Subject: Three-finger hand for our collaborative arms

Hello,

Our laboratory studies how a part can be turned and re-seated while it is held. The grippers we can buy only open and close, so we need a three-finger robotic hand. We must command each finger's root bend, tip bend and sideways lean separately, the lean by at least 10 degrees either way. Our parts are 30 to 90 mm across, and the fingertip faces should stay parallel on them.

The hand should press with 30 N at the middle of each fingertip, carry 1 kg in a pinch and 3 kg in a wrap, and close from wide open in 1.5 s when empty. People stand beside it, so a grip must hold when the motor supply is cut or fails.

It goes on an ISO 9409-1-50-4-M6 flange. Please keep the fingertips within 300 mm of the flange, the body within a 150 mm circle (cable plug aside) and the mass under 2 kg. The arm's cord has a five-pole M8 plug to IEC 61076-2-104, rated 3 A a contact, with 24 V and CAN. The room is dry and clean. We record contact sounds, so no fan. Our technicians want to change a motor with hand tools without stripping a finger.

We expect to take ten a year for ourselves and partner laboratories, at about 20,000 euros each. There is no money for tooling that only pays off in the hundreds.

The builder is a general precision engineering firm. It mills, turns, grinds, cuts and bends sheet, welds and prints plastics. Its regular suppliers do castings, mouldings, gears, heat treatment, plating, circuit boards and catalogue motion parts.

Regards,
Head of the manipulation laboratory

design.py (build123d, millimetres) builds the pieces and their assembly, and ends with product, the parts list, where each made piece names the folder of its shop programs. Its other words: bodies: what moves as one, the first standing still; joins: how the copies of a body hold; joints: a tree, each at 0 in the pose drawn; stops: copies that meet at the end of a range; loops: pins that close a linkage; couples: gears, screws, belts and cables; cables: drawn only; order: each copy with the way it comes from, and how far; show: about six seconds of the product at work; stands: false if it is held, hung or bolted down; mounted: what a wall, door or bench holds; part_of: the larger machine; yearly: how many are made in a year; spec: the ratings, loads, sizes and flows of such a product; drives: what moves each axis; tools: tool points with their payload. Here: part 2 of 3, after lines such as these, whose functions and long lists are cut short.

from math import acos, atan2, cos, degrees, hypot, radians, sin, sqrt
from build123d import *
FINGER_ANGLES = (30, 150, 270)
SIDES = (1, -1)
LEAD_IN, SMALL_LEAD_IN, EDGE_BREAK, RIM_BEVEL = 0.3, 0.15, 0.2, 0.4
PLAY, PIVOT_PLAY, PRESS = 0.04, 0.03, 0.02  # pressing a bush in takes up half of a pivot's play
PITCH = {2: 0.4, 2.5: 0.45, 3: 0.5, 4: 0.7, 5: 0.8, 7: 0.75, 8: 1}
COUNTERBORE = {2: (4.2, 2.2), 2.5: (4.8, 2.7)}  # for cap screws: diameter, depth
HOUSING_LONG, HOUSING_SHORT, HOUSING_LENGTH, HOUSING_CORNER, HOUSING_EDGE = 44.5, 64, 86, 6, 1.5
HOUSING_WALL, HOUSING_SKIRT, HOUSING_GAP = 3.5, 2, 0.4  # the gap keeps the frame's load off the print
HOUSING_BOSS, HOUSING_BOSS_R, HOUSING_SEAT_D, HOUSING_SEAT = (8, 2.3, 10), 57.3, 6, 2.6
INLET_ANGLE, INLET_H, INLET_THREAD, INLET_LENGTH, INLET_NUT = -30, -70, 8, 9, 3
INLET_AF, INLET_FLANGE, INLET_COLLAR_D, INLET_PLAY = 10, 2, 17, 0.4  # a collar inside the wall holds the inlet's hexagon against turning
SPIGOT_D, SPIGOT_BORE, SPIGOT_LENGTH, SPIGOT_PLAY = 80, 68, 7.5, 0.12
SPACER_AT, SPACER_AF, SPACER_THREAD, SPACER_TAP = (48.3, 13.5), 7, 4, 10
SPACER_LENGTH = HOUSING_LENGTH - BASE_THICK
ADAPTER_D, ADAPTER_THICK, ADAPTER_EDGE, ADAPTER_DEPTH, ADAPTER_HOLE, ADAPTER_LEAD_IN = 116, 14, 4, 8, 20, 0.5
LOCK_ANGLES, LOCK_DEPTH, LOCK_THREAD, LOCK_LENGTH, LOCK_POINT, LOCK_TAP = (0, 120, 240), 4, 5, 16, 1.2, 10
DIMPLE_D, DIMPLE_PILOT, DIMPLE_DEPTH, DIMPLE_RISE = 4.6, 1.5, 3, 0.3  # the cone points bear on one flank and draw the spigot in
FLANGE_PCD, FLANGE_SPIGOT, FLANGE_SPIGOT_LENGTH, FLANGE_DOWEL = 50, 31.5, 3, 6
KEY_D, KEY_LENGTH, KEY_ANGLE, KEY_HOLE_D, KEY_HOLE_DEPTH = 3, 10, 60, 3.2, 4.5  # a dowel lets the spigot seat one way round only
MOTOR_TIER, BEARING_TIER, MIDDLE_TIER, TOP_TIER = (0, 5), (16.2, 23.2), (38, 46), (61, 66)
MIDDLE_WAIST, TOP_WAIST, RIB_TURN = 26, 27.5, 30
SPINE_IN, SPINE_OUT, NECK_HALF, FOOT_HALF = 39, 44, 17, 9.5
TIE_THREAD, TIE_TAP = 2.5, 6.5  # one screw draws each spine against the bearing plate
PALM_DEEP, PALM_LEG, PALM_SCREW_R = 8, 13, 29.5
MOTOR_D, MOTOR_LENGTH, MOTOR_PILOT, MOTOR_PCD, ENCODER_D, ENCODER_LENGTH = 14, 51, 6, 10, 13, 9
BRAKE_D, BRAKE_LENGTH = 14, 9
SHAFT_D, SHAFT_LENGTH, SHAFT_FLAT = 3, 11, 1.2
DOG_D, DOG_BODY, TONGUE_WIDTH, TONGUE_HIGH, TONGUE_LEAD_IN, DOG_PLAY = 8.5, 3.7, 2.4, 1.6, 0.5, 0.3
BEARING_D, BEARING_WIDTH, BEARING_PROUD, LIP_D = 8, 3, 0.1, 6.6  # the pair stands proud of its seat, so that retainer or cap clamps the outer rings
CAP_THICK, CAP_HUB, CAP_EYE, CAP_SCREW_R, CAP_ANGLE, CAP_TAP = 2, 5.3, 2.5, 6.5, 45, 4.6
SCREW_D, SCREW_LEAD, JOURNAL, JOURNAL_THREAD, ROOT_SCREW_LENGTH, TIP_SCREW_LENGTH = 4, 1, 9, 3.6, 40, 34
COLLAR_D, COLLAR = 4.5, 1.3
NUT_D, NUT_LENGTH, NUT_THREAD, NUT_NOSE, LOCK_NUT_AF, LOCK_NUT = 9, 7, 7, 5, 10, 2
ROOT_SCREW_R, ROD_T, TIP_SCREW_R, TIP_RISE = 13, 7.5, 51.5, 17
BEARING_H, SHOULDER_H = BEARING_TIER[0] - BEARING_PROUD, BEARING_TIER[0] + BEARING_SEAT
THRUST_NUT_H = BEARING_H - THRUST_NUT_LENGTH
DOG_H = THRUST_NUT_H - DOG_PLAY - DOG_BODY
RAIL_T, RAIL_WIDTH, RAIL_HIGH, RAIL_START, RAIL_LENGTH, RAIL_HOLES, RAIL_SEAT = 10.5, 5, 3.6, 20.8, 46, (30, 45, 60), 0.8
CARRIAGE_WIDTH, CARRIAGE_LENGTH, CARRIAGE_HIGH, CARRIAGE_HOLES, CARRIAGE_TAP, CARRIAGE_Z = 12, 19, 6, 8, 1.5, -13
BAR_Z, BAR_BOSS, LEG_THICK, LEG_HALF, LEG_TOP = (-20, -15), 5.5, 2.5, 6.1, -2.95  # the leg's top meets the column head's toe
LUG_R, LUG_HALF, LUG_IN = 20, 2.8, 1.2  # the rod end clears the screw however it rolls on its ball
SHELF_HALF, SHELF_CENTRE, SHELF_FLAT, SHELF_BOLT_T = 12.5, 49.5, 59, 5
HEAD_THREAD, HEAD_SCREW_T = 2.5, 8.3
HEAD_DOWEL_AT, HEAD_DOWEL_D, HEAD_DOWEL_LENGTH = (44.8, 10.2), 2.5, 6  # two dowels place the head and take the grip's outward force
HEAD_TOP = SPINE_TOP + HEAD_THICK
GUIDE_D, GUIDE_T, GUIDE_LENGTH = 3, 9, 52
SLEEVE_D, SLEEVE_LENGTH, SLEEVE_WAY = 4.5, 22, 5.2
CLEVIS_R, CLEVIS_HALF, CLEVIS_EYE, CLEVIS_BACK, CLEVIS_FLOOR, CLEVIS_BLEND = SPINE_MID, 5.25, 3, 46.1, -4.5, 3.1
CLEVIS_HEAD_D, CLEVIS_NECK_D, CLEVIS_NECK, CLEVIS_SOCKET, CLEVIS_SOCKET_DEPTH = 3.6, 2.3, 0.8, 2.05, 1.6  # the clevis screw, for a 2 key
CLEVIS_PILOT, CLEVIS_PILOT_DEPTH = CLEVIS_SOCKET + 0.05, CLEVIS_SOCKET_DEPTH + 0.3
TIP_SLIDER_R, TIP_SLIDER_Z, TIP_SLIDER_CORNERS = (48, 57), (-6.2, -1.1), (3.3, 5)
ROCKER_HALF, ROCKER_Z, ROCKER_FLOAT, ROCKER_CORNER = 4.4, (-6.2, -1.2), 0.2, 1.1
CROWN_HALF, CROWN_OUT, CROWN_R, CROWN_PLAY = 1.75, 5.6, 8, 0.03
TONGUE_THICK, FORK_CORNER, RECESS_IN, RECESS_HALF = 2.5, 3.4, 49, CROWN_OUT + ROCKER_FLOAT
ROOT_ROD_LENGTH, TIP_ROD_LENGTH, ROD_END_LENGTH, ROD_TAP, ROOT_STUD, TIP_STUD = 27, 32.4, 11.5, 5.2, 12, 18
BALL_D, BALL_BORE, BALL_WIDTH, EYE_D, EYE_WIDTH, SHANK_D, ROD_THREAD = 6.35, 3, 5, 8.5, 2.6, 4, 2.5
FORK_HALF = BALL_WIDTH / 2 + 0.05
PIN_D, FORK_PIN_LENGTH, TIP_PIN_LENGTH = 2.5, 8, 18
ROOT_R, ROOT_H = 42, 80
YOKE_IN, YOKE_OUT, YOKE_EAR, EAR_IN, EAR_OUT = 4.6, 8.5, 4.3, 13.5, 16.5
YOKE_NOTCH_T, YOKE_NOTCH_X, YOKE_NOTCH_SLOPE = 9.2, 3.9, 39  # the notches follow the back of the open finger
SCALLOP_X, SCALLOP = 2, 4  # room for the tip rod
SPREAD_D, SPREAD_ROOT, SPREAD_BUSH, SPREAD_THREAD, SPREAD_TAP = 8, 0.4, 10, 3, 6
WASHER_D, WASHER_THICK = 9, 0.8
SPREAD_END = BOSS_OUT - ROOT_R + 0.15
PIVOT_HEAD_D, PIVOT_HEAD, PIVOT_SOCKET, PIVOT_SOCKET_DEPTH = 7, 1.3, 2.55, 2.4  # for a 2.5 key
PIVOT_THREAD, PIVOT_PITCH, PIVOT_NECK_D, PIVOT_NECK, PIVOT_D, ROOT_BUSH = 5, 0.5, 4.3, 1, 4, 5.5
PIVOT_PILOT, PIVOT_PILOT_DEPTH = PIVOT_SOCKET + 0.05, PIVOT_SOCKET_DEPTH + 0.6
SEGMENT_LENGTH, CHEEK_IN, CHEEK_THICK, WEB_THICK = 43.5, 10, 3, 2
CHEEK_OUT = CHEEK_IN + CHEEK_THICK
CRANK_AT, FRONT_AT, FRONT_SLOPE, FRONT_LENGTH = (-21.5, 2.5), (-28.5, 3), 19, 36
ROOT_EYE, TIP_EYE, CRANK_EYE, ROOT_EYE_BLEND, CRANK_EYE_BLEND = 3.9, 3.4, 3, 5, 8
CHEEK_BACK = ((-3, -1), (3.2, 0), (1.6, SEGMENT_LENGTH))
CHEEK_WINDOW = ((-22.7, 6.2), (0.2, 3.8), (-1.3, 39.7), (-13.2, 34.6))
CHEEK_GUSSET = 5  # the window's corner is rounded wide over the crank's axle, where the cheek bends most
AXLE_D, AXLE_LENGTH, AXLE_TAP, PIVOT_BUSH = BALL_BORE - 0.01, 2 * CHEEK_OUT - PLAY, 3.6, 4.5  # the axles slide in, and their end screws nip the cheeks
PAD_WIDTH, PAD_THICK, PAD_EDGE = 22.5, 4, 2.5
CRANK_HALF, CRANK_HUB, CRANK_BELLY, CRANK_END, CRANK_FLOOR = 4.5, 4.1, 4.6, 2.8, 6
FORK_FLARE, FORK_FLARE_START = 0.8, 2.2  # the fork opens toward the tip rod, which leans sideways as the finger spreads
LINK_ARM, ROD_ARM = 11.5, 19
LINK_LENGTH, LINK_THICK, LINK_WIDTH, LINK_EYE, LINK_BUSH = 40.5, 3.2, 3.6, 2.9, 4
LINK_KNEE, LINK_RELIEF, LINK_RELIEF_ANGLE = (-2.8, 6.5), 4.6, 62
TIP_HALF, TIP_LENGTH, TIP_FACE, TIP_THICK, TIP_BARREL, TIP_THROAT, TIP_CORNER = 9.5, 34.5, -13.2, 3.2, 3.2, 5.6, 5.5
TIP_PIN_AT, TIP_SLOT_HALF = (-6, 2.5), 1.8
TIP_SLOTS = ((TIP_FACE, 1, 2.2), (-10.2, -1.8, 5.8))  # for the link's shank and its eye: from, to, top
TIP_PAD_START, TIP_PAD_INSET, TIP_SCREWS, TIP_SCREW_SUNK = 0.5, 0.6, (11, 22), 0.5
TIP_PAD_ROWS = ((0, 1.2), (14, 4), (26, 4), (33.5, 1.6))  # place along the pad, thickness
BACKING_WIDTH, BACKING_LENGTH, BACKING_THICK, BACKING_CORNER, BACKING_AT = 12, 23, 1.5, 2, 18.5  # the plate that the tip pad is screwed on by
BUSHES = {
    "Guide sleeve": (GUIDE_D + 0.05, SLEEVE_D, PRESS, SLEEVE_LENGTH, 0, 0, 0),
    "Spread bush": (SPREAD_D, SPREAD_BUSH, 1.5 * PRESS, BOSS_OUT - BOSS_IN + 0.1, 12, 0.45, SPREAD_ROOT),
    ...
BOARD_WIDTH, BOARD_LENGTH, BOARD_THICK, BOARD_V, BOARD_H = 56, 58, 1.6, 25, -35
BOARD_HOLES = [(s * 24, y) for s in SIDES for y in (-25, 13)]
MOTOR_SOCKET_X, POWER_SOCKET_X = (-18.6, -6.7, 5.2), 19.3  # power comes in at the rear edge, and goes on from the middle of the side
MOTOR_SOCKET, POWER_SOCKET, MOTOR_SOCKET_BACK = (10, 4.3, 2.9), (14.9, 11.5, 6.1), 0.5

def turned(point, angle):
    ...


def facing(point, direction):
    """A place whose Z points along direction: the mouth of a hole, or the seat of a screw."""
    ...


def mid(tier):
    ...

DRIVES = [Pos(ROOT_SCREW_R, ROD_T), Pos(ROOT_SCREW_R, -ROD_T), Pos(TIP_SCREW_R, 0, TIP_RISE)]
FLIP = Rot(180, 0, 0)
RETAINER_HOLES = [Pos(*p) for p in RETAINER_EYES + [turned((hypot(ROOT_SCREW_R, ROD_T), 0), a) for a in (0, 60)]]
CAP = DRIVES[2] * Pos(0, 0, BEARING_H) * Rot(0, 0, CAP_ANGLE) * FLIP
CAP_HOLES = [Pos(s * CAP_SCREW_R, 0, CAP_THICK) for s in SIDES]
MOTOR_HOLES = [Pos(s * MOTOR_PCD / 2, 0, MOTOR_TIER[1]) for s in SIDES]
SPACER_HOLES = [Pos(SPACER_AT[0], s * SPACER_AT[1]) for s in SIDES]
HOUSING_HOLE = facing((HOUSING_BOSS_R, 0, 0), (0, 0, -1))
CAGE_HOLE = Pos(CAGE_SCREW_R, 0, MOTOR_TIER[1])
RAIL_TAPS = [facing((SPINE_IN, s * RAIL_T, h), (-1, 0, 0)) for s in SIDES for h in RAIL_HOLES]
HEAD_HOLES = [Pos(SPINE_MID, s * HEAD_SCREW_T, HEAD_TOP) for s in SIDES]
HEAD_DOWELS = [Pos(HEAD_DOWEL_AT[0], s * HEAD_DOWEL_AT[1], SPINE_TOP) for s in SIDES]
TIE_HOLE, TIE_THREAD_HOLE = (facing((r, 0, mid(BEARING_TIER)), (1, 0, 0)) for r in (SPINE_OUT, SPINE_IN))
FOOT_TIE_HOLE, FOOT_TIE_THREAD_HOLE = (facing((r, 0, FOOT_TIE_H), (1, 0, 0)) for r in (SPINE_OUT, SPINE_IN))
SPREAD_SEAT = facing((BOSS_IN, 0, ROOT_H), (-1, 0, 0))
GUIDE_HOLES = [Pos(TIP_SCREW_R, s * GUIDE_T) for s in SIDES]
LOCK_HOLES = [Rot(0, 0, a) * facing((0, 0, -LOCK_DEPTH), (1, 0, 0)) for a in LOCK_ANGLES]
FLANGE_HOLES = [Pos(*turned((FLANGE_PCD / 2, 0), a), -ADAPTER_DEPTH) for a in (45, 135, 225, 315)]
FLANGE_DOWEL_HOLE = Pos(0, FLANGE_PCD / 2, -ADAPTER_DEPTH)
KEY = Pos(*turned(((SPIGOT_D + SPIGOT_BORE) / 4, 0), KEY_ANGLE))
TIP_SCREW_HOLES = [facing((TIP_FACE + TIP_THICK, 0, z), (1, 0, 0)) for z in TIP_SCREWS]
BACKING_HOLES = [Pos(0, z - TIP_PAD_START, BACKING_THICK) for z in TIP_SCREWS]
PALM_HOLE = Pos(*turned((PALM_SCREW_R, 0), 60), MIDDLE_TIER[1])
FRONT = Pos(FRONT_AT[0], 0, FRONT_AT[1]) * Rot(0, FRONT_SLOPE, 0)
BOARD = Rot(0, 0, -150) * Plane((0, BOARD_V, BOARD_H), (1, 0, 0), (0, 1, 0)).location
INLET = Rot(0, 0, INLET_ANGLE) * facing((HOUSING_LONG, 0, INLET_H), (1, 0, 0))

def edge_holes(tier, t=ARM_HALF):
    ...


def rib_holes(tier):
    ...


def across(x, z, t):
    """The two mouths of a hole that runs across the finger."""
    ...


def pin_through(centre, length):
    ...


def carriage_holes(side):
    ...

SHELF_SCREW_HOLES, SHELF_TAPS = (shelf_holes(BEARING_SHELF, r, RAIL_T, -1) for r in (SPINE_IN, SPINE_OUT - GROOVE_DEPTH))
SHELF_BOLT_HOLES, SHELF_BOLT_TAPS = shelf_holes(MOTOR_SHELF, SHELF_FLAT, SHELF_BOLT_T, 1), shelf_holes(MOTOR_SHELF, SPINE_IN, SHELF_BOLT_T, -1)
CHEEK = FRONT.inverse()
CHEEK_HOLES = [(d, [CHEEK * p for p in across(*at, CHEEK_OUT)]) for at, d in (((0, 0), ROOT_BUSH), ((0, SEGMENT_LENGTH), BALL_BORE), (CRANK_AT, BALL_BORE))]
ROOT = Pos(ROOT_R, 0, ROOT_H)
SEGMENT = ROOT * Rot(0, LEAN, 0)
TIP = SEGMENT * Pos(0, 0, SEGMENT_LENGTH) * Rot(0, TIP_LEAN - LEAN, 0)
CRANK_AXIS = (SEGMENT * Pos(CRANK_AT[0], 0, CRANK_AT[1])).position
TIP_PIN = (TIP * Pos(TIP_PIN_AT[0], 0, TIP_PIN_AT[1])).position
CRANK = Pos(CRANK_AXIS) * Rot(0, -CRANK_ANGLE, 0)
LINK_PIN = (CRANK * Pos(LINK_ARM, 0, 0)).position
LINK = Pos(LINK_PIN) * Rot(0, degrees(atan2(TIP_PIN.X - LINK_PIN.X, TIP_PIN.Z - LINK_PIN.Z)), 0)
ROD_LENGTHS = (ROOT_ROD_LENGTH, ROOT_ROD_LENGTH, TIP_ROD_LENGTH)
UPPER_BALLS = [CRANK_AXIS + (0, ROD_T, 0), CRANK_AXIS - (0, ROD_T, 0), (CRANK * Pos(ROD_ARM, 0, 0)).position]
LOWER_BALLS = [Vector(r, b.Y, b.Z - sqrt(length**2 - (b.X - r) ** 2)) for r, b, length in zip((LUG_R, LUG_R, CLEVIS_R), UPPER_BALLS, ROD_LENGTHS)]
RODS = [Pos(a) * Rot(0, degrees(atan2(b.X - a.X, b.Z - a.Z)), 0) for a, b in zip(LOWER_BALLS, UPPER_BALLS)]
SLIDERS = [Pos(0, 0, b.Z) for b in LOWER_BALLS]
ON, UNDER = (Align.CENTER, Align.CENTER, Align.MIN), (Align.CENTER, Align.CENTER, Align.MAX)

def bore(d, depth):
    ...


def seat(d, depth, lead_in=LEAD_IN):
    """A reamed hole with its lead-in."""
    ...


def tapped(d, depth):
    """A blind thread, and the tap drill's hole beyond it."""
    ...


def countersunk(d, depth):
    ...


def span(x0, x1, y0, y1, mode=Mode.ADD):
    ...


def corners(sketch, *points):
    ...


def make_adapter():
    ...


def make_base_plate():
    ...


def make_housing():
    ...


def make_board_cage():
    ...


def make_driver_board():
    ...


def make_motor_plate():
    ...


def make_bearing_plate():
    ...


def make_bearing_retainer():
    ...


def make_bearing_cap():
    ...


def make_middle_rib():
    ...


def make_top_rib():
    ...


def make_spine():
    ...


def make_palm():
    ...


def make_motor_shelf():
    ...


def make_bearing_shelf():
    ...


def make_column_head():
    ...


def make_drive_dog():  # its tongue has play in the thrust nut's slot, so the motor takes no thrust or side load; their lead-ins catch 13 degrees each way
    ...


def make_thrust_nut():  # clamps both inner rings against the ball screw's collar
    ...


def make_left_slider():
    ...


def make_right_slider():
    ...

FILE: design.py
def make_tip_slider():
    (inner, outer), (low, high), front = TIP_SLIDER_R, TIP_SLIDER_Z, CLEVIS_R - CLEVIS_EYE
    fork = ROCKER_HALF + ROCKER_FLOAT
    with BuildPart() as slider:
        with BuildSketch(Plane.XY.offset(low)) as plan:
            span(inner, outer, -SHELF_HALF, SHELF_HALF)
            span(front, inner, -CLEVIS_HALF, CLEVIS_HALF)
            fillet(corners(plan, *[(inner, s * CLEVIS_HALF) for s in SIDES]), CLEVIS_BLEND)
            for r, radius in zip(TIP_SLIDER_R, TIP_SLIDER_CORNERS):
                fillet(corners(plan, *[(r, s * SHELF_HALF) for s in SIDES]), radius)
            span(TIP_SCREW_R - fork, outer, -fork, fork, Mode.SUBTRACT)
            fillet(corners(plan, *[(TIP_SCREW_R - fork, s * fork) for s in SIDES]), FORK_CORNER)
        extrude(amount=high - low)
        with BuildSketch(Plane.XY.offset(high)):
            span(front, CLEVIS_BACK, -CLEVIS_HALF, CLEVIS_HALF)
        extrude(amount=CLEVIS_EYE - high)
        with BuildSketch(Plane.XY.offset(CLEVIS_FLOOR)) as gap:
            span(front, CLEVIS_BACK, -BALL_WIDTH / 2, FORK_HALF)
            fillet(gap.vertices().group_by(Axis.X)[-1], 1.6)
        extrude(amount=high - CLEVIS_FLOOR, mode=Mode.SUBTRACT)
        with BuildSketch(Plane.XY.offset(high)):
            span(front, CLEVIS_BACK, -BALL_WIDTH / 2, FORK_HALF)
        extrude(amount=CLEVIS_EYE - high, mode=Mode.SUBTRACT)
        for s in SIDES:  # a recess above and one below leave the two tongues
            with BuildSketch(Plane.XY.offset(mid(ROCKER_Z) + s * TONGUE_THICK / 2)) as recess:
                span(RECESS_IN, outer, -RECESS_HALF, RECESS_HALF)
                fillet(recess.vertices().group_by(Axis.X)[0], ROCKER_CORNER)
            extrude(amount=s * TONGUE_THICK, mode=Mode.SUBTRACT)
        with Locations(*[p * Pos(0, 0, low) * FLIP for p in GUIDE_HOLES]):
            seat(SLEEVE_D, high - low)
        near, far = across(CLEVIS_R, 0, CLEVIS_HALF)
        with Locations(near):
            seat(CLEVIS_HEAD_D, CLEVIS_HALF)
        with Locations(far):
            bore(BALL_BORE, CLEVIS_HALF)
    return slider.part


def make_nut_rocker():  # its square outer corners keep it from turning between the slider's tongues
    half = (ROCKER_Z[1] - ROCKER_Z[0]) / 2
    with BuildPart() as rocker:
        with BuildSketch() as plan:
            Circle(ROCKER_HALF)
            span(0, ROCKER_HALF, -ROCKER_HALF, ROCKER_HALF)
            span(-CROWN_HALF, CROWN_HALF, -CROWN_OUT, CROWN_OUT)
            fillet(corners(plan, *[(a * CROWN_HALF, b * ROCKER_HALF) for a in SIDES for b in SIDES]), ROCKER_CORNER)
        extrude(amount=half, both=True)
        with BuildSketch(Plane.XZ.offset(ROCKER_HALF), Plane.XZ.offset(-CROWN_OUT)):
            Rectangle(2 * ROCKER_HALF, 2 * half)
            with Locations(*[(0, s * (CROWN_R + (TONGUE_THICK + CROWN_PLAY) / 2)) for s in SIDES]):
                Circle(CROWN_R, mode=Mode.SUBTRACT)
        extrude(amount=CROWN_OUT - ROCKER_HALF, mode=Mode.SUBTRACT)
        Hole(NUT_THREAD / 2)
    return rocker.part


def make_clevis_screw():  # its head lies in the near cheek's reamed hole, and its shoulder clamps the rod ball against the far cheek
    top, end, head, shank = CLEVIS_HALF - BALL_WIDTH / 2, -CLEVIS_HALF - BALL_WIDTH / 2, (CLEVIS_HEAD_D - PIVOT_PLAY) / 2, AXLE_D / 2
    with BuildPart() as screw:
        with BuildSketch(Plane.XZ) as half:
            span(0, head, 0, top)
            span(0, shank, end, 0)
            span(CLEVIS_NECK_D / 2, shank, -BALL_WIDTH, CLEVIS_NECK - BALL_WIDTH, Mode.SUBTRACT)
            chamfer(corners(half, (head, top)), EDGE_BREAK)
            chamfer(corners(half, (shank, end)), LEAD_IN)
        revolve(axis=Axis.Z)
        with Locations((0, 0, top)):
            bore(CLEVIS_PILOT, CLEVIS_PILOT_DEPTH)
        hex_socket(top, CLEVIS_SOCKET, CLEVIS_SOCKET_DEPTH)
    return screw.part


def make_yoke():
    radius = (SPREAD_D - PLAY) / 2
    with BuildPart() as yoke:
        with BuildSketch(Plane.XZ):
            Circle(YOKE_EAR)
            span(0, YOKE_OUT, -YOKE_EAR, YOKE_EAR)
        extrude(amount=EAR_OUT, both=True)
        fillet(yoke.edges().filter_by(Axis.Z).group_by(Axis.X)[-1], 2.5)
        with BuildSketch() as trunnion:
            span(YOKE_OUT, SPREAD_END, 0, radius)
            span(YOKE_IN, YOKE_OUT, 0, SPREAD_D)
            fillet(corners(trunnion, (YOKE_OUT, radius)), SPREAD_ROOT)
            chamfer(corners(trunnion, (SPREAD_END, radius)), LEAD_IN)
        revolve(axis=Axis.X)
        Box(4 * SPREAD_END, 4 * EAR_OUT, 2 * YOKE_EAR, mode=Mode.INTERSECT)
        with BuildSketch() as gap:
            span(-YOKE_EAR, YOKE_IN, -EAR_IN, EAR_IN)
            fillet(gap.vertices().group_by(Axis.X)[-1], 1.6)
            with Locations((SCALLOP_X, 0)):
                Circle(SCALLOP)
        extrude(amount=YOKE_EAR, both=True, mode=Mode.SUBTRACT)
        with BuildSketch(Plane.XY.rotated((0, YOKE_NOTCH_SLOPE, 0))) as notch:
            span(-YOKE_EAR, YOKE_NOTCH_X, YOKE_NOTCH_T, EAR_IN)
            fillet(notch.vertices().group_by(Axis.X)[-1], 1.6)
            mirror(about=Plane.XZ)
        extrude(amount=2 * YOKE_OUT, mode=Mode.SUBTRACT)
        with Locations(across(0, 0, EAR_OUT)[0]):
            bore(PIVOT_THREAD, 2 * EAR_OUT)
        with Locations(facing((SPREAD_END, 0, 0), (1, 0, 0))):
            tapped(SPREAD_THREAD, SPREAD_TAP)
    return yoke.part


def make_pivot_screw():  # its head clamps the yoke's ear, and its plain end runs in the root bush
    ear, end, pin = EAR_IN - EAR_OUT, CHEEK_IN - EAR_OUT, (PIVOT_D - PIVOT_PLAY) / 2
    with BuildPart() as screw:
        with BuildSketch(Plane.XZ) as half:
            span(0, PIVOT_HEAD_D / 2, 0, PIVOT_HEAD)
            span(0, PIVOT_NECK_D / 2, -PIVOT_NECK, 0)
            span(0, PIVOT_THREAD / 2, ear, -PIVOT_NECK)
            span(0, pin, end, ear)
            chamfer(corners(half, (PIVOT_HEAD_D / 2, PIVOT_HEAD), (PIVOT_THREAD / 2, ear), (pin, end)), LEAD_IN)
        revolve(axis=Axis.Z)
        with Locations((0, 0, PIVOT_HEAD)):
            bore(PIVOT_PILOT, PIVOT_PILOT_DEPTH)
        hex_socket(PIVOT_HEAD, PIVOT_SOCKET, PIVOT_SOCKET_DEPTH)
    return screw.part


def make_finger_frame():  # two open cheeks and the web that carries the inner pad, built from the lower corner of its front
    end = (FRONT * Pos(0, 0, FRONT_LENGTH)).position
    with BuildPart() as frame:
        with BuildSketch(Plane(CHEEK * Plane.XZ.location)) as outline:
            Polygon(FRONT_AT, *CHEEK_BACK, (0, SEGMENT_LENGTH + 1), (end.X, end.Z), align=None)
            fillet(corners(outline, FRONT_AT, (end.X, end.Z)), 0.8)
            for centre, radius in (((0, 0), ROOT_EYE), ((0, SEGMENT_LENGTH), TIP_EYE), (CRANK_AT, CRANK_EYE)):
                with Locations(centre):
                    Circle(radius)
            fillet(corners(outline, (ROOT_EYE, ROOT_EYE)), ROOT_EYE_BLEND)
            with BuildSketch(mode=Mode.SUBTRACT) as window:
                Polygon(*CHEEK_WINDOW, align=None)
                fillet(corners(window, *CHEEK_WINDOW[1:]), 1.6)
                fillet(corners(window, CHEEK_WINDOW[0]), CHEEK_GUSSET)
        extrude(amount=CHEEK_OUT, both=True)
        blends = [(CHEEK * Pos(CRANK_AT[0] + s * CRANK_EYE, 0, CRANK_AT[1] - 1)).position for s in SIDES]
        fillet([frame.edges().filter_by(Axis.Y).sort_by_distance(p)[0] for p in blends], CRANK_EYE_BLEND)
        with BuildSketch(Plane.YZ.offset(WEB_THICK)):
            span(-CHEEK_IN, CHEEK_IN, -FRONT_LENGTH, 2 * FRONT_LENGTH)
        extrude(amount=SEGMENT_LENGTH, mode=Mode.SUBTRACT)
        with BuildSketch(Plane.YZ) as heel_room:
            span(-CHEEK_IN, CHEEK_IN, FRONT_LENGTH, 2 * FRONT_LENGTH)
            fillet(heel_room.vertices().group_by(Axis.Y)[0], 1.6)
        extrude(amount=WEB_THICK, mode=Mode.SUBTRACT)
        for d, mouths in CHEEK_HOLES:
            with Locations(*mouths):
                seat(d, CHEEK_THICK, SMALL_LEAD_IN)
    return frame.part


def make_axle():  # of the crank, and of the fingertip
    with BuildPart() as axle:
        Cylinder(AXLE_D / 2, AXLE_LENGTH, align=ON)
        chamfer(axle.edges().filter_by(GeomType.CIRCLE), EDGE_BREAK)
        with Locations(Pos(0, 0, AXLE_LENGTH), FLIP):
            tapped(2, AXLE_TAP)
    return axle.part


def make_crank():
    belly = ((LINK_ARM, 0), CRANK_BELLY)
    with BuildPart() as crank:
        extrude(Plane.XZ * round_eyes([((0, 0), CRANK_HUB), belly, ((ROD_ARM, 0), CRANK_END), belly]), CRANK_HALF, both=True)
        with BuildSketch(Plane.YZ.offset(CRANK_FLOOR)):
            Polygon((0, CRANK_BELLY), (0, -CRANK_BELLY), (FORK_HALF + FORK_FLARE, -CRANK_BELLY), (FORK_HALF, -FORK_FLARE_START), (FORK_HALF, CRANK_BELLY), align=None)
            mirror(about=Plane.YZ)
        extrude(amount=ROD_ARM, mode=Mode.SUBTRACT)
        with Locations(*across(0, 0, CRANK_HALF)):
            seat(PIVOT_BUSH, CRANK_HALF, EDGE_BREAK)
        for x, d in ((LINK_ARM, PIN_D), (ROD_ARM, BALL_BORE)):
            with Locations(across(x, 0, CRANK_HALF)[0]):
                seat(d - PRESS, 2 * CRANK_HALF)
    return crank.part


def round_eyes(eyes):
    """The outline that a band takes round circles, given anticlockwise as (centre, radius)."""
    tangents = []
    for (a, ra), (b, rb) in zip(eyes, eyes[1:] + eyes[:1]):
        way = degrees(atan2(b[1] - a[1], b[0] - a[0]) - acos((ra - rb) / hypot(b[0] - a[0], b[1] - a[1])))
        tangents.append((Vector(a) + Vector(turned((ra, 0), way)), Vector(b) + Vector(turned((rb, 0), way))))
    with BuildSketch() as outline:
        with BuildLine():
            for (start, end), (following, _) in zip(tangents, tangents[1:] + tangents[:1]):
                Line(start, end)
                TangentArc(end, following, tangent=end - start)
        make_face()
    return outline.sketch


def make_link():
    with BuildPart() as link:
        with BuildSketch(Plane.XZ):
            add(round_eyes([((0, 0), LINK_EYE), (LINK_KNEE, LINK_WIDTH / 2)]))
            add(round_eyes([(LINK_KNEE, LINK_WIDTH / 2), ((0, LINK_LENGTH), LINK_WIDTH / 2)]))
            with Locations((0, LINK_LENGTH)):
                Circle(LINK_EYE)
            with Locations(turned((ROD_ARM - LINK_ARM, 0), LINK_RELIEF_ANGLE)):
                Circle(LINK_RELIEF, mode=Mode.SUBTRACT)
        extrude(amount=LINK_THICK / 2, both=True)
        fillet(link.edges().filter_by(Axis.Y).filter_by_position(Axis.Z, LINK_LENGTH - LINK_EYE, LINK_LENGTH - 1), 3.2)
        with Locations(*[across(0, z, LINK_THICK / 2)[0] for z in (0, LINK_LENGTH)]):
            bore(LINK_BUSH, LINK_THICK)
    return link.part


def tip_outline(half, start, end):
    """The fingertip as seen from its pad: straight sides and a blunt, faceted end."""
    with BuildSketch() as outline:
        span(-half, half, start, end)
        chamfer(outline.vertices().group_by(Axis.Y)[-1], TIP_CORNER)
        fillet([v for v in outline.vertices() if v.Y > end - TIP_CORNER - 0.1], 4)
    return outline.sketch


def make_fingertip():
    back = TIP_FACE + TIP_THICK
    with BuildPart() as tip:
        with BuildSketch(Plane.XZ) as side:
            Polygon((0, -TIP_BARREL), (0, TIP_BARREL), (back, TIP_THROAT), (back, TIP_LENGTH), (TIP_FACE, TIP_LENGTH), (TIP_FACE, -TIP_BARREL), align=None)
            fillet(corners(side, (back, TIP_THROAT)), 3.1)
            fillet(corners(side, (TIP_FACE, -TIP_BARREL)), 2)
            Circle(TIP_BARREL)
        extrude(amount=TIP_HALF, both=True)
        extrude(Plane.YZ * tip_outline(TIP_HALF, -TIP_BARREL, TIP_LENGTH), -TIP_FACE, both=True, mode=Mode.INTERSECT)
        for start, end, top in TIP_SLOTS:
            with BuildSketch(Plane.XY.offset(-TIP_BARREL)) as slot:
                span(start, end, -TIP_SLOT_HALF, TIP_SLOT_HALF)
                fillet([v for v in slot.vertices() if v.X > TIP_FACE + 0.1], 1.6)
            extrude(amount=TIP_BARREL + top, mode=Mode.SUBTRACT)
        with Locations(*across(0, 0, TIP_HALF)):
            seat(PIVOT_BUSH, TIP_HALF, SMALL_LEAD_IN)
        with Locations(*TIP_SCREW_HOLES):
            countersunk(2, TIP_THICK)
        with Locations(across(*TIP_PIN_AT, TIP_HALF)[0]):
            seat(PIN_D - PRESS, 2 * TIP_HALF, EDGE_BREAK)
    return tip.part


def make_inner_pad():
    with BuildPart() as pad:
        with BuildSketch():
            RectangleRounded(PAD_WIDTH, FRONT_LENGTH, 3.2)
        extrude(amount=PAD_THICK, taper=8)
        fillet(pad.edges().group_by(Axis.Z)[-1], PAD_EDGE)
    return pad.part


def make_tip_pad():
    length = TIP_PAD_ROWS[-1][0]
    with BuildPart() as pad:
        extrude(tip_outline(TIP_HALF - TIP_PAD_INSET, 0, length), PAD_THICK + 0.5, taper=20)
        with BuildSketch(Plane.YZ) as side:
            Polygon((0, 0), (length, 0), *reversed(TIP_PAD_ROWS), align=None)
            fillet(corners(side, *TIP_PAD_ROWS[1:3]), 15)
        extrude(amount=TIP_HALF, both=True, mode=Mode.INTERSECT)
        extrude(backing_outline(), BACKING_THICK, mode=Mode.SUBTRACT)
    return pad.part


def backing_outline():
    with BuildSketch() as outline, Locations((0, BACKING_AT)):
        RectangleRounded(BACKING_WIDTH, BACKING_LENGTH, BACKING_CORNER)
    return outline.sketch


def make_pad_backing():
    with BuildPart() as backing:
        extrude(backing_outline(), BACKING_THICK)
        with Locations(*BACKING_HOLES):
            bore(2, BACKING_THICK)
    return backing.part


def bush(name):
    inside, seat_d, tight, length, flange_d, flange, mouth = BUSHES[name]
    with BuildPart() as ring:
        add(make_ring(inside, seat_d + tight, length))
        if flange:
            Cylinder(flange_d / 2, flange, align=ON)
            with Locations((0, 0, flange)):
                seat(inside, flange, mouth)
    return ring.part


def make_guide_sleeve():
    return bush("Guide sleeve")


def make_spread_bush():
    return bush("Spread bush")


def make_root_bush():
    return bush("Root bush")


def make_pivot_bush():
    return bush("Pivot bush")


def make_long_link_bush():
    return bush("Long link bush")


def make_short_link_bush():
    return bush("Short link bush")


# Bought parts

def hex_socket(z, af, depth):
    with BuildSketch(Plane.XY.offset(z)) as socket:
        RegularPolygon(af / 2, 6, major_radius=False)
    extrude(socket.sketch, -depth, mode=Mode.SUBTRACT)


def make_cap_screw(d, length):
    head, af = {2: (3.8, 1.5), 2.5: (4.5, 2), 3: (5.5, 2.5), 6: (10, 5)}[d]
    with BuildPart() as screw:
        Cylinder(head / 2, d, align=ON)
        chamfer(screw.edges().group_by(Axis.Z)[-1], d / 10)
        Cylinder(d / 2, length, align=UNDER)
        hex_socket(d, af, 0.55 * d)
    return screw.part


def make_button_screw(d, length, head, high, af):
    with BuildPart() as screw:
        with BuildSketch(Plane.XZ):
            with BuildLine():
                Polyline((0.2 * head, high), (0, high), (0, -length), (d / 2, -length), (d / 2, 0), (head / 2, 0), (head / 2, 0.2))
                RadiusArc((head / 2, 0.2), (0.2 * head, high), -0.5 * head)
            make_face()
        revolve(axis=Axis.Z)
        hex_socket(high, af, 0.7 * high)
    return screw.part


def make_sunk_screw(d, length):
    with BuildPart() as screw:
        Cylinder(d / 2, length, align=UNDER)
        Cone(d / 2, 1.12 * d, 0.62 * d, align=UNDER)
        hex_socket(0, 0.65 * d, 0.44 * d)
    return screw.part


def make_rail_screw():
    with BuildPart() as screw:
        Cylinder(3.5 / 2, RAIL_SEAT, align=ON)
        Cylinder(2 / 2, 6, align=UNDER)
        hex_socket(RAIL_SEAT, 1.3, RAIL_SEAT)
    return screw.part


def make_set_screw(d, length, point):
    with BuildPart() as screw:
        Cylinder(d / 2, length, align=UNDER)
        chamfer(screw.edges().group_by(Axis.Z)[0], (d - point) / 2)
        hex_socket(0, 0.45 * d, 0.55 * d)
    return screw.part


def make_pin(d, length):
    with BuildPart() as pin:
        Cylinder(d / 2, length, align=ON)
        chamfer(pin.edges().filter_by(GeomType.CIRCLE), d / 10)
    return pin.part


def make_stud(length):
    with BuildPart() as stud:
        Cylinder(ROD_THREAD / 2, length, align=UNDER)
        chamfer(stud.edges().group_by(Axis.Z)[0], 0.3)
    return stud.part


def make_ring(bore_d, d, length):
    """A bush, a washer or a bearing's ring, from z = 0 down."""
    with BuildPart() as ring:
        Cylinder(d / 2, length, align=UNDER)
        chamfer(ring.edges().group_by(Axis.Z)[0], EDGE_BREAK)
        Hole(bore_d / 2)
    return ring.part


def make_hex_nut(d, af, high):
    with BuildPart() as nut:
        with BuildSketch():
            RegularPolygon(af / 2, 6, major_radius=False)
            Circle(d / 2, mode=Mode.SUBTRACT)
        extrude(amount=high)
    return nut.part


def make_spacer():
    with BuildPart() as spacer:
        with BuildSketch():
            RegularPolygon(SPACER_AF / 2, 6, major_radius=False)
        extrude(amount=-SPACER_LENGTH)
        Cylinder(SPACER_THREAD / 2, MOTOR_TIER[1], align=ON)
        with Locations(facing((0, 0, -SPACER_LENGTH), (0, 0, -1))):
            bore(SPACER_THREAD, SPACER_TAP)
    return spacer.part


def make_motor():
    with BuildPart() as motor:
        Cylinder(MOTOR_D / 2, MOTOR_LENGTH, align=UNDER)
        Cylinder((MOTOR_PILOT - 0.02) / 2, 1.5, align=ON)
        with Locations((0, 0, 1.5)):
            bore(SHAFT_D + PLAY, 7.6)
        with Locations(*[p * Pos(0, 0, -MOTOR_TIER[1]) for p in MOTOR_HOLES]):
            bore(2, 4)
    return motor.part


def make_brake():
    with BuildPart() as brake:
        Cylinder(BRAKE_D / 2, BRAKE_LENGTH, align=UNDER)
        chamfer(brake.edges().filter_by(GeomType.CIRCLE), LEAD_IN)
    return brake.part


def make_encoder():
    with BuildPart() as encoder:
        Cylinder(ENCODER_D / 2, ENCODER_LENGTH, align=UNDER)
        chamfer(encoder.edges().group_by(Axis.Z)[0], 0.8)
    return encoder.part


def make_motor_shaft():
    with BuildPart() as shaft:
        with Locations((0, 0, -6)):
            Cylinder((SHAFT_D - 0.01) / 2, SHAFT_LENGTH + 6, align=ON)
        with BuildSketch(Plane.XZ):
            span(SHAFT_FLAT, SHAFT_D, 5, SHAFT_LENGTH)
        extrude(amount=SHAFT_D, both=True, mode=Mode.SUBTRACT)
    return shaft.part


def make_ball_screw(length):
    with BuildPart() as screw:
        Cylinder(SCREW_D / 2, length, align=ON)
        Cylinder(COLLAR_D / 2, COLLAR, align=ON)
        Cylinder(SHAFT_D / 2, JOURNAL, align=UNDER)
        chamfer(screw.edges().group_by(Axis.Z)[-1] + screw.edges().group_by(Axis.Z)[0], 0.2)
        with Locations((0, 0, length)):
            Box(SCREW_D, 0.6, 0.8, align=UNDER, mode=Mode.SUBTRACT)  # held here while the thrust nut is tightened
    return screw.part


def make_ball_nut():
    with BuildPart() as nut:
        Cylinder(NUT_D / 2, NUT_LENGTH, align=ON)
        with BuildSketch(Plane.XY.offset(NUT_LENGTH)):
            for s in SIDES:
                span(s * (NUT_D - 1) / 2, s * NUT_D, -NUT_D, NUT_D)
        extrude(amount=-3, mode=Mode.SUBTRACT)
        Cylinder(NUT_THREAD / 2, NUT_NOSE, align=UNDER)
        Hole((SCREW_D + 0.1) / 2)
    return nut.part


def rail_section(play):
    with BuildSketch() as section:
        span(-RAIL_HIGH - play, 0, -RAIL_WIDTH / 2 - play, RAIL_WIDTH / 2 + play)
        with Locations(*[(1 - RAIL_HIGH, s * RAIL_WIDTH / 2) for s in SIDES]):
            Circle(0.55 - play, mode=Mode.SUBTRACT)
    return section.sketch


def make_rail():
    with BuildPart() as rail:
        extrude(rail_section(0), RAIL_LENGTH)
        with Locations(*[facing((-RAIL_HIGH, 0, h - RAIL_START), (-1, 0, 0)) for h in RAIL_HOLES]):
            bore(2.4, RAIL_HIGH)
            bore(3.6, RAIL_SEAT)
    return rail.part


def make_carriage():
    with BuildPart() as carriage:
        with BuildSketch():
            span(-CARRIAGE_HIGH, -1.5, -CARRIAGE_WIDTH / 2, CARRIAGE_WIDTH / 2)
            add(rail_section(PLAY), mode=Mode.SUBTRACT)
        extrude(amount=CARRIAGE_LENGTH / 2, both=True)
        with Locations(*[facing((-CARRIAGE_HIGH, s * CARRIAGE_HOLES / 2, 0), (-1, 0, 0)) for s in SIDES]):
            tapped(2, CARRIAGE_TAP)
    return carriage.part


def make_rod_end():
    with BuildPart() as end:
        Cylinder(EYE_D / 2, EYE_WIDTH, rotation=(90, 0, 0))
        with Locations((0, 0, 3.6)):
            Cone(EYE_WIDTH / 2 - 0.1, SHANK_D / 2, 2.4, align=ON)
        with Locations((0, 0, ROD_END_LENGTH)):
            Cylinder(SHANK_D / 2, ROD_END_LENGTH - 6, align=UNDER)
            bore(ROD_THREAD, ROD_TAP)
        Sphere((BALL_D + 0.02) / 2, rotation=(90, 0, 0), mode=Mode.SUBTRACT)
    return end.part


def make_rod_ball():
    with BuildPart() as ball:
        Sphere(BALL_D / 2, rotation=(90, 0, 0))
        Box(2 * BALL_D, BALL_WIDTH, 2 * BALL_D, mode=Mode.INTERSECT)
        Cylinder(BALL_BORE / 2, BALL_D, rotation=(90, 0, 0), mode=Mode.SUBTRACT)
    return ball.part


def make_socket(width, depth, high):
    """A board socket whose mouth, at y = 0, looks along +Y."""
    with BuildPart() as socket:
        Box(width, depth, high, align=(Align.CENTER, Align.MAX, Align.MIN))
        with Locations((0, 0, high / 2)):
            Box(width - 1.2, 3.5, high - 1, align=(Align.CENTER, Align.MAX, Align.CENTER), mode=Mode.SUBTRACT)
        with Locations((0, 0, high)):
            Box(2, 3.5, 1, align=(Align.CENTER, Align.MAX, Align.MAX), mode=Mode.SUBTRACT)
    return socket.part


def make_plug(width, depth, high):
    with BuildPart() as plug:
        with Locations((0, 0, high / 2)):
            Box(width - 1.16, 3.5, high - 1, align=(Align.CENTER, Align.MAX, Align.CENTER))  # friction lock
            Box(width, 2, high - 1, align=(Align.CENTER, Align.MIN, Align.CENTER))
        with Locations((0, 0, high)):
            Box(1.9, 3.5, 1, align=(Align.CENTER, Align.MAX, Align.MAX))  # key
    return plug.part


def make_inlet():
    """M8 x 1 panel connector to IEC 61076-2-104, which goes in from inside with its lead and plug. One thread takes the panel nut and the cord plug."""
    with BuildPart() as inlet:
        with BuildSketch(Plane.XY.offset(-HOUSING_WALL)):
            RegularPolygon(INLET_AF / 2, 6, major_radius=False)
        extrude(amount=-INLET_FLANGE)
        Cylinder(INLET_THREAD / 2, 11, align=ON)
        Cylinder(INLET_THREAD / 2, INLET_LENGTH, align=UNDER)
    return inlet.part


def make_cord_plug():
    with BuildPart() as plug:
        with BuildSketch(Plane.XZ):
            Polygon((4, 4.5), (5.2, 4.5), (5.2, 15), (4.6, 15), (4.6, 16), (5.5, 16), (5.5, 36), (4.4, 47), (0, 47), (0, 11), (4, 11), align=None)
        revolve(axis=Axis.Z)
    return plug.part


# Where the copies of one finger lie in its frame; the drives count left, right, tip
SPINS = [d * Rot(0, 0, a) for d, a in zip(DRIVES, (60, -60, 60))]
BOARD_EDGE = BOARD * Pos(0, BOARD_LENGTH / 2, BOARD_THICK)
POWER_SOCKETS = [BOARD_EDGE * Pos(POWER_SOCKET_X, 0), BOARD * Pos(BOARD_WIDTH / 2, 0, BOARD_THICK) * Rot(0, 0, -90)]
BEARINGS = [d * Pos(0, 0, SHOULDER_H - i * BEARING_WIDTH) for d in DRIVES for i in (0, 1)]
TIP_PAD = TIP * Plane((TIP_FACE, 0, TIP_PAD_START), (0, -1, 0), (-1, 0, 0)).location
PLACES = {
    "Spacer": SPACER_HOLES,
    "Base screw": [p * Pos(0, 0, -HOUSING_LENGTH) * FLIP for p in SPACER_HOLES],
    "Housing screw": [Pos(0, 0, HOUSING_SEAT - HOUSING_LENGTH) * HOUSING_HOLE],
    "Cage screw": [CAGE_HOLE],
    "Driver board": [BOARD],
    "Board screw": [BOARD * Pos(x, y, BOARD_THICK) for x, y in BOARD_HOLES],
    **{name: [BOARD_EDGE * Pos(x, -MOTOR_SOCKET_BACK) for x in MOTOR_SOCKET_X] for name in ("Motor socket", "Motor plug")},
    "Power socket": POWER_SOCKETS,
    "Power plug": POWER_SOCKETS[:1],
    "Foot screw": edge_holes(MOTOR_TIER),
    "Frame screw": edge_holes(BEARING_TIER) + rib_holes(MIDDLE_TIER) + rib_holes(TOP_TIER),
    "Palm screw": [PALM_HOLE * Pos(0, 0, PALM_LEG)],
    "Shelf screw": [p * Pos(0, 0, -COUNTERBORE[2][1]) for p in SHELF_SCREW_HOLES],
    "Tie screw": [TIE_HOLE * Pos(0, 0, -COUNTERBORE[TIE_THREAD][1])],
    "Foot tie screw": [FOOT_TIE_HOLE * Pos(0, 0, -COUNTERBORE[2][1])],

    "Shelf bolt": SHELF_BOLT_HOLES,
    "Head screw": HEAD_HOLES,
    "Head dowel": [p * Pos(0, 0, -HEAD_DOWEL_LENGTH / 2) for p in HEAD_DOWELS],
    "Motor": DRIVES,
    "Brake": [d * Pos(0, 0, -MOTOR_LENGTH) for d in DRIVES],
    "Encoder": [d * Pos(0, 0, -MOTOR_LENGTH - BRAKE_LENGTH) for d in DRIVES],
    "Motor shaft": SPINS,
    "Motor screw": [d * p for d in DRIVES for p in MOTOR_HOLES],
    "Drive dog": [p * Pos(0, 0, DOG_H) for p in SPINS],
    "Set screw": [p * facing((SHAFT_FLAT + 3, 0, DOG_H + DOG_BODY / 2), (1, 0, 0)) for p in SPINS],
    "Thrust nut": [p * Pos(0, 0, THRUST_NUT_H) for p in SPINS],
    "Bearing outer ring": BEARINGS,
    "Bearing inner ring": BEARINGS,
    "Retainer screw": [p * Pos(0, 0, BEARING_TIER[1] - COUNTERBORE[2][1]) for p in RETAINER_HOLES],
    "Bearing cap": [CAP],
    "Cap screw": [CAP * p for p in CAP_HOLES],
    "Root ball screw": [p * Pos(0, 0, SHOULDER_H) for p in SPINS[:2]],
    "Root ball nut": [s * d * Pos(0, 0, BAR_Z[1]) for s, d in zip(SLIDERS, DRIVES[:2])],
    "Tip ball screw": [SPINS[2] * Pos(0, 0, SHOULDER_H)],
    "Tip ball nut": [SLIDERS[2] * Pos(TIP_SCREW_R, 0, ROCKER_Z[1])],
    "Nut rocker": [SLIDERS[2] * Pos(TIP_SCREW_R, 0, mid(ROCKER_Z))],
    "Lock nut": [s * d * Pos(0, 0, BAR_Z[0]) * Rot(0, 0, 30) for s, d in zip(SLIDERS, DRIVES[:2])],
    "Rail": [Pos(SPINE_IN, s * RAIL_T, RAIL_START) for s in SIDES],
    "Rail screw": [p * Pos(0, 0, RAIL_HIGH - RAIL_SEAT) for p in RAIL_TAPS],
    "Carriage": [p * Pos(SPINE_IN, s * RAIL_T, CARRIAGE_Z) for p, s in zip(SLIDERS, SIDES)],
    "Carriage screw": [p * hole for p, s in zip(SLIDERS, SIDES) for hole in carriage_holes(s)],
    "Left slider": [SLIDERS[0]],
    "Right slider": [SLIDERS[1]],
    "Lug screw": across(LUG_R, LOWER_BALLS[0].Z, ROD_T + BALL_WIDTH / 2),
    "Tip slider": [SLIDERS[2]],
    "Guide rod": [p * Pos(0, 0, HEAD_TOP - GUIDE_LENGTH) for p in GUIDE_HOLES],
    "Guide sleeve": [SLIDERS[2] * p * Pos(0, 0, TIP_SLIDER_Z[1] - SLEEVE_LENGTH) * FLIP for p in GUIDE_HOLES],
    "Clevis screw": across(CLEVIS_R, LOWER_BALLS[2].Z, BALL_WIDTH / 2)[:1],
    "Rod pin": [pin_through(UPPER_BALLS[2], FORK_PIN_LENGTH)],
    "Rod end": [r * p for r, length in zip(RODS, ROD_LENGTHS) for p in (Pos(), Pos(0, 0, length) * FLIP)],
    "Rod ball": [Pos(p) for pair in zip(LOWER_BALLS, UPPER_BALLS) for p in pair],
    "Root stud": [r * Pos(0, 0, (ROOT_ROD_LENGTH + ROOT_STUD) / 2) for r in RODS[:2]],
    "Rod nut": [r * p for r in RODS[:2] for p in (Pos(0, 0, ROD_END_LENGTH), Pos(0, 0, ROOT_ROD_LENGTH - ROD_END_LENGTH) * FLIP)],
    "Tip stud": [RODS[2] * Pos(0, 0, (TIP_ROD_LENGTH + TIP_STUD) / 2)],
    "Tip rod nut": [RODS[2] * Pos(0, 0, ROD_END_LENGTH), RODS[2] * Pos(0, 0, TIP_ROD_LENGTH - ROD_END_LENGTH) * FLIP],
    "Spread bush": [SPREAD_SEAT],
    "Spread washer": [ROOT * facing((SPREAD_END + WASHER_THICK, 0, 0), (1, 0, 0))],
    "Spread screw": [ROOT * facing((SPREAD_END + WASHER_THICK, 0, 0), (1, 0, 0))],
    "Yoke": [ROOT],
    "Pivot screw": across(ROOT_R, ROOT_H, EAR_OUT),
    "Root bush": across(ROOT_R, ROOT_H, CHEEK_OUT),
    "Pivot bush": [TIP * p for p in across(0, 0, TIP_HALF)] + [CRANK * p for p in across(0, 0, CRANK_HALF)],
    "Finger frame": [SEGMENT * FRONT],
    "Axle": [pin_through(p, AXLE_LENGTH) for p in (TIP.position, CRANK_AXIS)],
    "Axle screw": [p for axis in (TIP.position, CRANK_AXIS) for p in across(axis.X, axis.Z, CHEEK_OUT)],
    "Inner pad": [SEGMENT * FRONT * Plane((0, 0, FRONT_LENGTH / 2), (0, -1, 0), (-1, 0, 0)).location],
    "Crank": [CRANK],
    "Link pin": [pin_through(LINK_PIN, FORK_PIN_LENGTH)],
    "Link": [LINK],
    "Long link bush": across(LINK_PIN.X, LINK_PIN.Z, BALL_WIDTH / 2)[:1],
    "Short link bush": across(TIP_PIN.X, TIP_PIN.Z, TIP_SLOT_HALF - 0.05)[:1],
    "Fingertip": [TIP],
    "Tip pin": [pin_through(TIP_PIN, TIP_PIN_LENGTH)],
    "Tip pad": [TIP_PAD],
    "Pad backing": [TIP_PAD],
    "Pad screw": [TIP * p * Pos(0, 0, -TIP_SCREW_SUNK) for p in TIP_SCREW_HOLES],
    **{name: [Rot(0, 0, -RIB_TURN)] for name in ("Middle rib", "Top rib")},
    **{name: [Pos()] for name in ("Spine", "Motor shelf", "Bearing shelf", "Column head")},
}
HAND = Pos(0, 0, HOUSING_SHORT) * Rot(90, 0, 0)
REAR = HAND * Pos(0, 0, -HOUSING_LENGTH)
LOCK_POINT_R = (SPIGOT_D - DIMPLE_D + LOCK_POINT) / 2 + DIMPLE_RISE
FINGERS = [HAND * Rot(0, 0, a) for a in FINGER_ANGLES]
CHAIN = (0, 2, 1)  # the order in which power and bus run through the fingers' boards


def each(name, piece):
    return [finger * place * piece for finger in FINGERS for place in PLACES[name]]


if __name__ == "__main__":
    assembly = Compound(children=[
        FINGERS[0] * make_motor_plate(),  # Motor plate-1
        FINGERS[0] * make_bearing_plate(),  # Bearing plate-1
        FINGERS[0] * Pos(0, 0, BEARING_H - CAP_THICK) * make_bearing_retainer(),  # Bearing retainer-1
        HAND * make_housing(),  # Housing-1
        HAND * make_board_cage(),  # Board cage-1
        HAND * make_palm(),  # Palm-1
        REAR * make_base_plate(),  # Base plate-1
        REAR * make_adapter(),  # Adapter-1
        *[REAR * p * Pos(0, 0, LOCK_POINT_R + LOCK_LENGTH) * make_set_screw(LOCK_THREAD, LOCK_LENGTH, LOCK_POINT) for p in LOCK_HOLES],  # Lock screw
        *[REAR * p * make_cap_screw(6, 12) for p in FLANGE_HOLES],  # Flange screw
        REAR * FLANGE_DOWEL_HOLE * FLIP * make_pin(FLANGE_DOWEL, 10),  # Flange dowel-1
        REAR * KEY * Pos(0, 0, -ADAPTER_THICK) * make_pin(KEY_D, KEY_LENGTH),  # Key dowel-1
        HAND * INLET * make_inlet(),  # Inlet-1
        HAND * INLET * make_hex_nut(INLET_THREAD, INLET_AF, INLET_NUT),  # Inlet nut-1
        HAND * INLET * make_cord_plug(),  # Cord plug-1
        *each("Spacer", make_spacer()),  # Spacer
        *each("Base screw", make_sunk_screw(SPACER_THREAD, 12)),  # Base screw
        *each("Housing screw", make_button_screw(2.9, 9.5, 5.5, 2.4, 2)),  # Housing screw
        *each("Cage screw", make_button_screw(2.9, 13, 5.5, 2.4, 2)),  # Cage screw
        *each("Driver board", make_driver_board()),  # Driver board
        *each("Board screw", make_button_screw(2.2, 6.5, 4.2, 1.8, 1.3)),  # Board screw
        *each("Motor socket", make_socket(*MOTOR_SOCKET)),  # Motor socket
        *each("Motor plug", make_plug(*MOTOR_SOCKET)),  # Motor plug
        *each("Power socket", make_socket(*POWER_SOCKET)),  # Power socket
        *each("Power plug", make_plug(*POWER_SOCKET)),  # Power plug
        *[FINGERS[k] * POWER_SOCKETS[1] * make_plug(*POWER_SOCKET) for k in CHAIN[:-1]],  # Loop plug
        *each("Spine", make_spine()),  # Spine
        *each("Middle rib", make_middle_rib()),  # Middle rib
        *each("Top rib", make_top_rib()),  # Top rib
        *each("Foot screw", make_cap_screw(2, 16)),  # Foot screw
        *each("Frame screw", make_cap_screw(2, 8)),  # Frame screw
        *each("Tie screw", make_cap_screw(TIE_THREAD, 8)),  # Tie screw
        *each("Foot tie screw", make_cap_screw(2, 6)),  # Foot tie screw
        *each("Palm screw", make_cap_screw(2, 16)),  # Palm screw
        *each("Motor shelf", make_motor_shelf()),  # Motor shelf
        *each("Bearing shelf", make_bearing_shelf()),  # Bearing shelf
        *each("Column head", make_column_head()),  # Column head
        *each("Shelf screw", make_cap_screw(2, 5)),  # Shelf screw
        *each("Shelf bolt", make_cap_screw(2, 18)),  # Shelf bolt
        *each("Head screw", make_button_screw(HEAD_THREAD, 8, 4.7, 1.4, 1.5)),  # Head screw
        *each("Head dowel", make_pin(HEAD_DOWEL_D, HEAD_DOWEL_LENGTH)),  # Head dowel
        *each("Motor", make_motor()),  # Motor
        *each("Brake", make_brake()),  # Brake
        *each("Encoder", make_encoder()),  # Encoder
        *each("Motor shaft", make_motor_shaft()),  # Motor shaft
        *each("Motor screw", make_cap_screw(2, 8)),  # Motor screw
        *each("Drive dog", make_drive_dog()),  # Drive dog
        *each("Set screw", make_set_screw(2, 3, 1.5)),  # Set screw
        *each("Thrust nut", make_thrust_nut()),  # Thrust nut
        *each("Bearing outer ring", make_ring(5.6, BEARING_D, BEARING_WIDTH)),  # Bearing outer ring
        *each("Bearing inner ring", make_ring(SHAFT_D, 5.5, BEARING_WIDTH)),  # Bearing inner ring
        *each("Retainer screw", make_cap_screw(2, 8)),  # Retainer screw
        *each("Bearing cap", make_bearing_cap()),  # Bearing cap
        *each("Cap screw", make_cap_screw(2, 6)),  # Cap screw
        *each("Root ball screw", make_ball_screw(ROOT_SCREW_LENGTH)),  # Root ball screw
        *each("Root ball nut", make_ball_nut()),  # Root ball nut
        *each("Tip ball screw", make_ball_screw(TIP_SCREW_LENGTH)),  # Tip ball screw
        *each("Tip ball nut", make_ball_nut()),  # Tip ball nut
        *each("Nut rocker", make_nut_rocker()),  # Nut rocker
        *each("Lock nut", make_hex_nut(NUT_THREAD, LOCK_NUT_AF, LOCK_NUT)),  # Lock nut
        *each("Rail", make_rail()),  # Rail
        *each("Rail screw", make_rail_screw()),  # Rail screw
        *each("Carriage", make_carriage()),  # Carriage
        *each("Carriage screw", make_cap_screw(2, 4)),  # Carriage screw
        *each("Left slider", make_left_slider()),  # Left slider
        *each("Right slider", make_right_slider()),  # Right slider
        *each("Lug screw", make_cap_screw(BALL_BORE, 8)),  # Lug screw
        *each("Tip slider", make_tip_slider()),  # Tip slider
        *each("Guide rod", make_pin(GUIDE_D, GUIDE_LENGTH)),  # Guide rod
        *each("Guide sleeve", make_guide_sleeve()),  # Guide sleeve
        *each("Clevis screw", make_clevis_screw()),  # Clevis screw
        *each("Rod pin", make_pin(BALL_BORE, FORK_PIN_LENGTH)),  # Rod pin
        *each("Rod end", make_rod_end()),  # Rod end
        *each("Rod ball", make_rod_ball()),  # Rod ball
        *each("Root stud", make_stud(ROOT_STUD)),  # Root stud
        *each("Rod nut", make_hex_nut(ROD_THREAD, 5, 1.25)),  # Rod nut
        *each("Tip stud", make_stud(TIP_STUD)),  # Tip stud
        *each("Tip rod nut", make_hex_nut(ROD_THREAD, 4, 2)),  # Tip rod nut
        *each("Spread bush", make_spread_bush()),  # Spread bush
        *each("Spread washer", make_ring(3.2, WASHER_D, WASHER_THICK)),  # Spread washer
        *each("Spread screw", make_button_screw(SPREAD_THREAD, 6, 5.7, 1.65, 2)),  # Spread screw
        *each("Yoke", make_yoke()),  # Yoke
        *each("Pivot screw", make_pivot_screw()),  # Pivot screw
        *each("Root bush", make_root_bush()),  # Root bush
        *each("Pivot bush", make_pivot_bush()),  # Pivot bush
        *each("Finger frame", make_finger_frame()),  # Finger frame
        *each("Axle", make_axle()),  # Axle
        *each("Axle screw", make_cap_screw(2, 3)),  # Axle screw
        *each("Inner pad", make_inner_pad()),  # Inner pad
        *each("Crank", make_crank()),  # Crank
        *each("Link pin", make_pin(PIN_D, FORK_PIN_LENGTH)),  # Link pin
        *each("Link", make_link()),  # Link
        *each("Long link bush", make_long_link_bush()),  # Long link bush
        *each("Short link bush", make_short_link_bush()),  # Short link bush
        *each("Fingertip", make_fingertip()),  # Fingertip
        *each("Tip pin", make_pin(PIN_D, TIP_PIN_LENGTH)),  # Tip pin
        *each("Tip pad", make_tip_pad()),  # Tip pad
        *each("Pad backing", make_pad_backing()),  # Pad backing
        *each("Pad screw", make_sunk_screw(2, 4)),  # Pad screw
    ])

K = range(len(FINGERS))
DRIVE_NAMES = ("left", "right", "tip")
OUT, IN, LEFT, RIGHT, UP, DOWN = (1, 0, 0), (-1, 0, 0), (0, 1, 0), (0, -1, 0), (0, 0, 1), (0, 0, -1)


def of(k, name, *picks):
    """The names of finger k's copies of a piece: all of them, or those picked."""
    count = len(PLACES[name])
    return [f"{name}-{k * count + j + 1}" for j in picks or range(count)]


def one(k, name, pick=0):
    return of(k, name, pick)[0]


def stud_and_nuts(k, j):
    return of(k, "Tip stud") + of(k, "Tip rod nut") if DRIVE_NAMES[j] == "tip" else of(k, "Root stud", j) + of(k, "Rod nut", 2 * j, 2 * j + 1)


def every(name, *picks):
    return [copy for k in K for copy in of(k, name, *picks)]


def point(frame, at=(0, 0, 0)):
    return [round(v, 4) for v in (frame * Pos(at)).position]


def way(frame, direction):
    return [round(v, 6) for v in (frame * Pos(direction)).position - frame.position]


def made(folder, material, finish, *threads):
    return {"folder": folder, "material": material, "finish": finish, **({"threads": list(threads)} if threads else {})}


def bought(name, finish, material, grams, *threads):
    return {"bought": name, "finish": finish, "material": material, "grams": grams, **({"threads": list(threads)} if threads else {})}


def thread(male, d, start, end, pitch=None):
    return {"male": male, "d": d, "pitch": pitch or PITCH[d], "from": list(start), "to": list(end)}


def standard(name):
    return {"bought": name, "finish": "stainless steel"}


def hard_pin(d, length):
    return bought(f"hardened dowel pin ISO 8734 {d} m6 x {length}", "steel", STEEL, round(0.0062 * d * d * length, 1))


SOFT, HARD, BRONZE = "aluminium 6061-T6", "aluminium 7075-T6", "phosphor bronze"
STAINLESS, ALLOY, STEEL = "stainless steel 303", "alloy steel 42CrMo4", "bearing steel 100Cr6"
BLACK, BLUE, BRIGHT, PALE, TEAL = (f"{colour} anodised aluminium" for colour in ("#1c1c1e", "#1c3182", "#b9b5a9", "#cfcfc6", "#2583a3"))
GEAR_MOTOR = "DC gear motor 14 mm, 24 V 6 W, 6.9 mN m, planetary 5.3:1, with encoder and spring-applied brake 8 mN m, 24 V 1 W"
BEARING = "angular-contact ball bearing 3 x 8 x 3, 25 degrees, of a matched and lightly preloaded pair, C0a 470 N"
RAIL = "miniature linear guide MGN5H, rail and long carriage, static pitch moment 2.3 N m"
ROD_END = "steel rod end for scale models, bore 3, M2.5 female, 600 N"
ROOT_SCREW, TIP_SCREW = (f"ball screw 4 x 1, {n} long, collar and M3 end, with nut" for n in (ROOT_SCREW_LENGTH, TIP_SCREW_LENGTH))
NUT_NOSE_THREAD = thread(True, NUT_THREAD, (0, 0, 0), (0, 0, -NUT_NOSE))
JOURNAL_END = thread(True, SHAFT_D, (0, 0, JOURNAL_THREAD - JOURNAL), (0, 0, -JOURNAL))
EAR_THREADS = [thread(False, PIVOT_THREAD, (0, s * EAR_OUT, 0), (0, s * EAR_IN, 0), PIVOT_PITCH) for s in SIDES]
# Every metal thread takes removable threadlocker. Bushes, sleeves, rod ends and ball screws are greased as they go in, and again once a year.
pieces = {
    "Adapter": made("adapter", SOFT, TEAL),
    "Base plate": made("base_plate", SOFT, BLACK),
    "Housing": made("housing", "PA12", "#cbccc4 plastic"),
    "Board cage": made("board_cage", "PA12", "dark grey plastic"),
    "Driver board": made("driver_board", "FR4", "#2a2016 plastic"),
    "Motor plate": made("motor_plate", SOFT, BLACK),
    "Bearing plate": made("bearing_plate", SOFT, BLACK),
    "Bearing retainer": made("bearing_retainer", HARD, BLACK),
    "Bearing cap": made("bearing_cap", HARD, BRIGHT),
    "Spine": made("spine", SOFT, BLACK),
    "Middle rib": made("middle_rib", SOFT, BLACK),
    "Top rib": made("top_rib", HARD, BLACK),
    "Palm": made("palm", "PA12", "#a4a59f plastic"),
    "Motor shelf": made("motor_shelf", SOFT, BRIGHT),
    "Bearing shelf": made("bearing_shelf", SOFT, BRIGHT),
    "Column head": made("column_head", HARD, BRIGHT),
    "Drive dog": made("drive_dog", STAINLESS, "stainless steel"),
    "Thrust nut": made("thrust_nut", STAINLESS, "stainless steel"),
    "Left slider": made("left_slider", HARD, PALE),
    "Right slider": made("right_slider", HARD, PALE),
    "Tip slider": made("tip_slider", HARD, PALE),
    "Nut rocker": made("nut_rocker", ALLOY, "nickel", thread(False, NUT_THREAD, *[(0, 0, z - mid(ROCKER_Z)) for z in ROCKER_Z])),
    "Clevis screw": made("clevis_screw", ALLOY, "nickel", thread(True, BALL_BORE, (0, 0, -BALL_WIDTH), (0, 0, -BALL_WIDTH / 2 - CLEVIS_HALF))),
    "Yoke": made("yoke", ALLOY, "nickel", *EAR_THREADS),  # cut from bar that is sold quenched and tempered, as rockers, clevis screws and pivot screws are
    "Pivot screw": made("pivot_screw", ALLOY, "nickel", thread(True, PIVOT_THREAD, (0, 0, -PIVOT_NECK), (0, 0, EAR_IN - EAR_OUT), PIVOT_PITCH)),
    "Finger frame": made("finger_frame", HARD, BLUE),
    "Axle": made("axle", "stainless steel 420", "stainless steel"),
    "Pad backing": made("pad_backing", "stainless steel 304", "stainless steel"),
    "Crank": made("crank", HARD, PALE),
    "Link": made("link", HARD, PALE),
    "Fingertip": made("fingertip", SOFT, PALE),
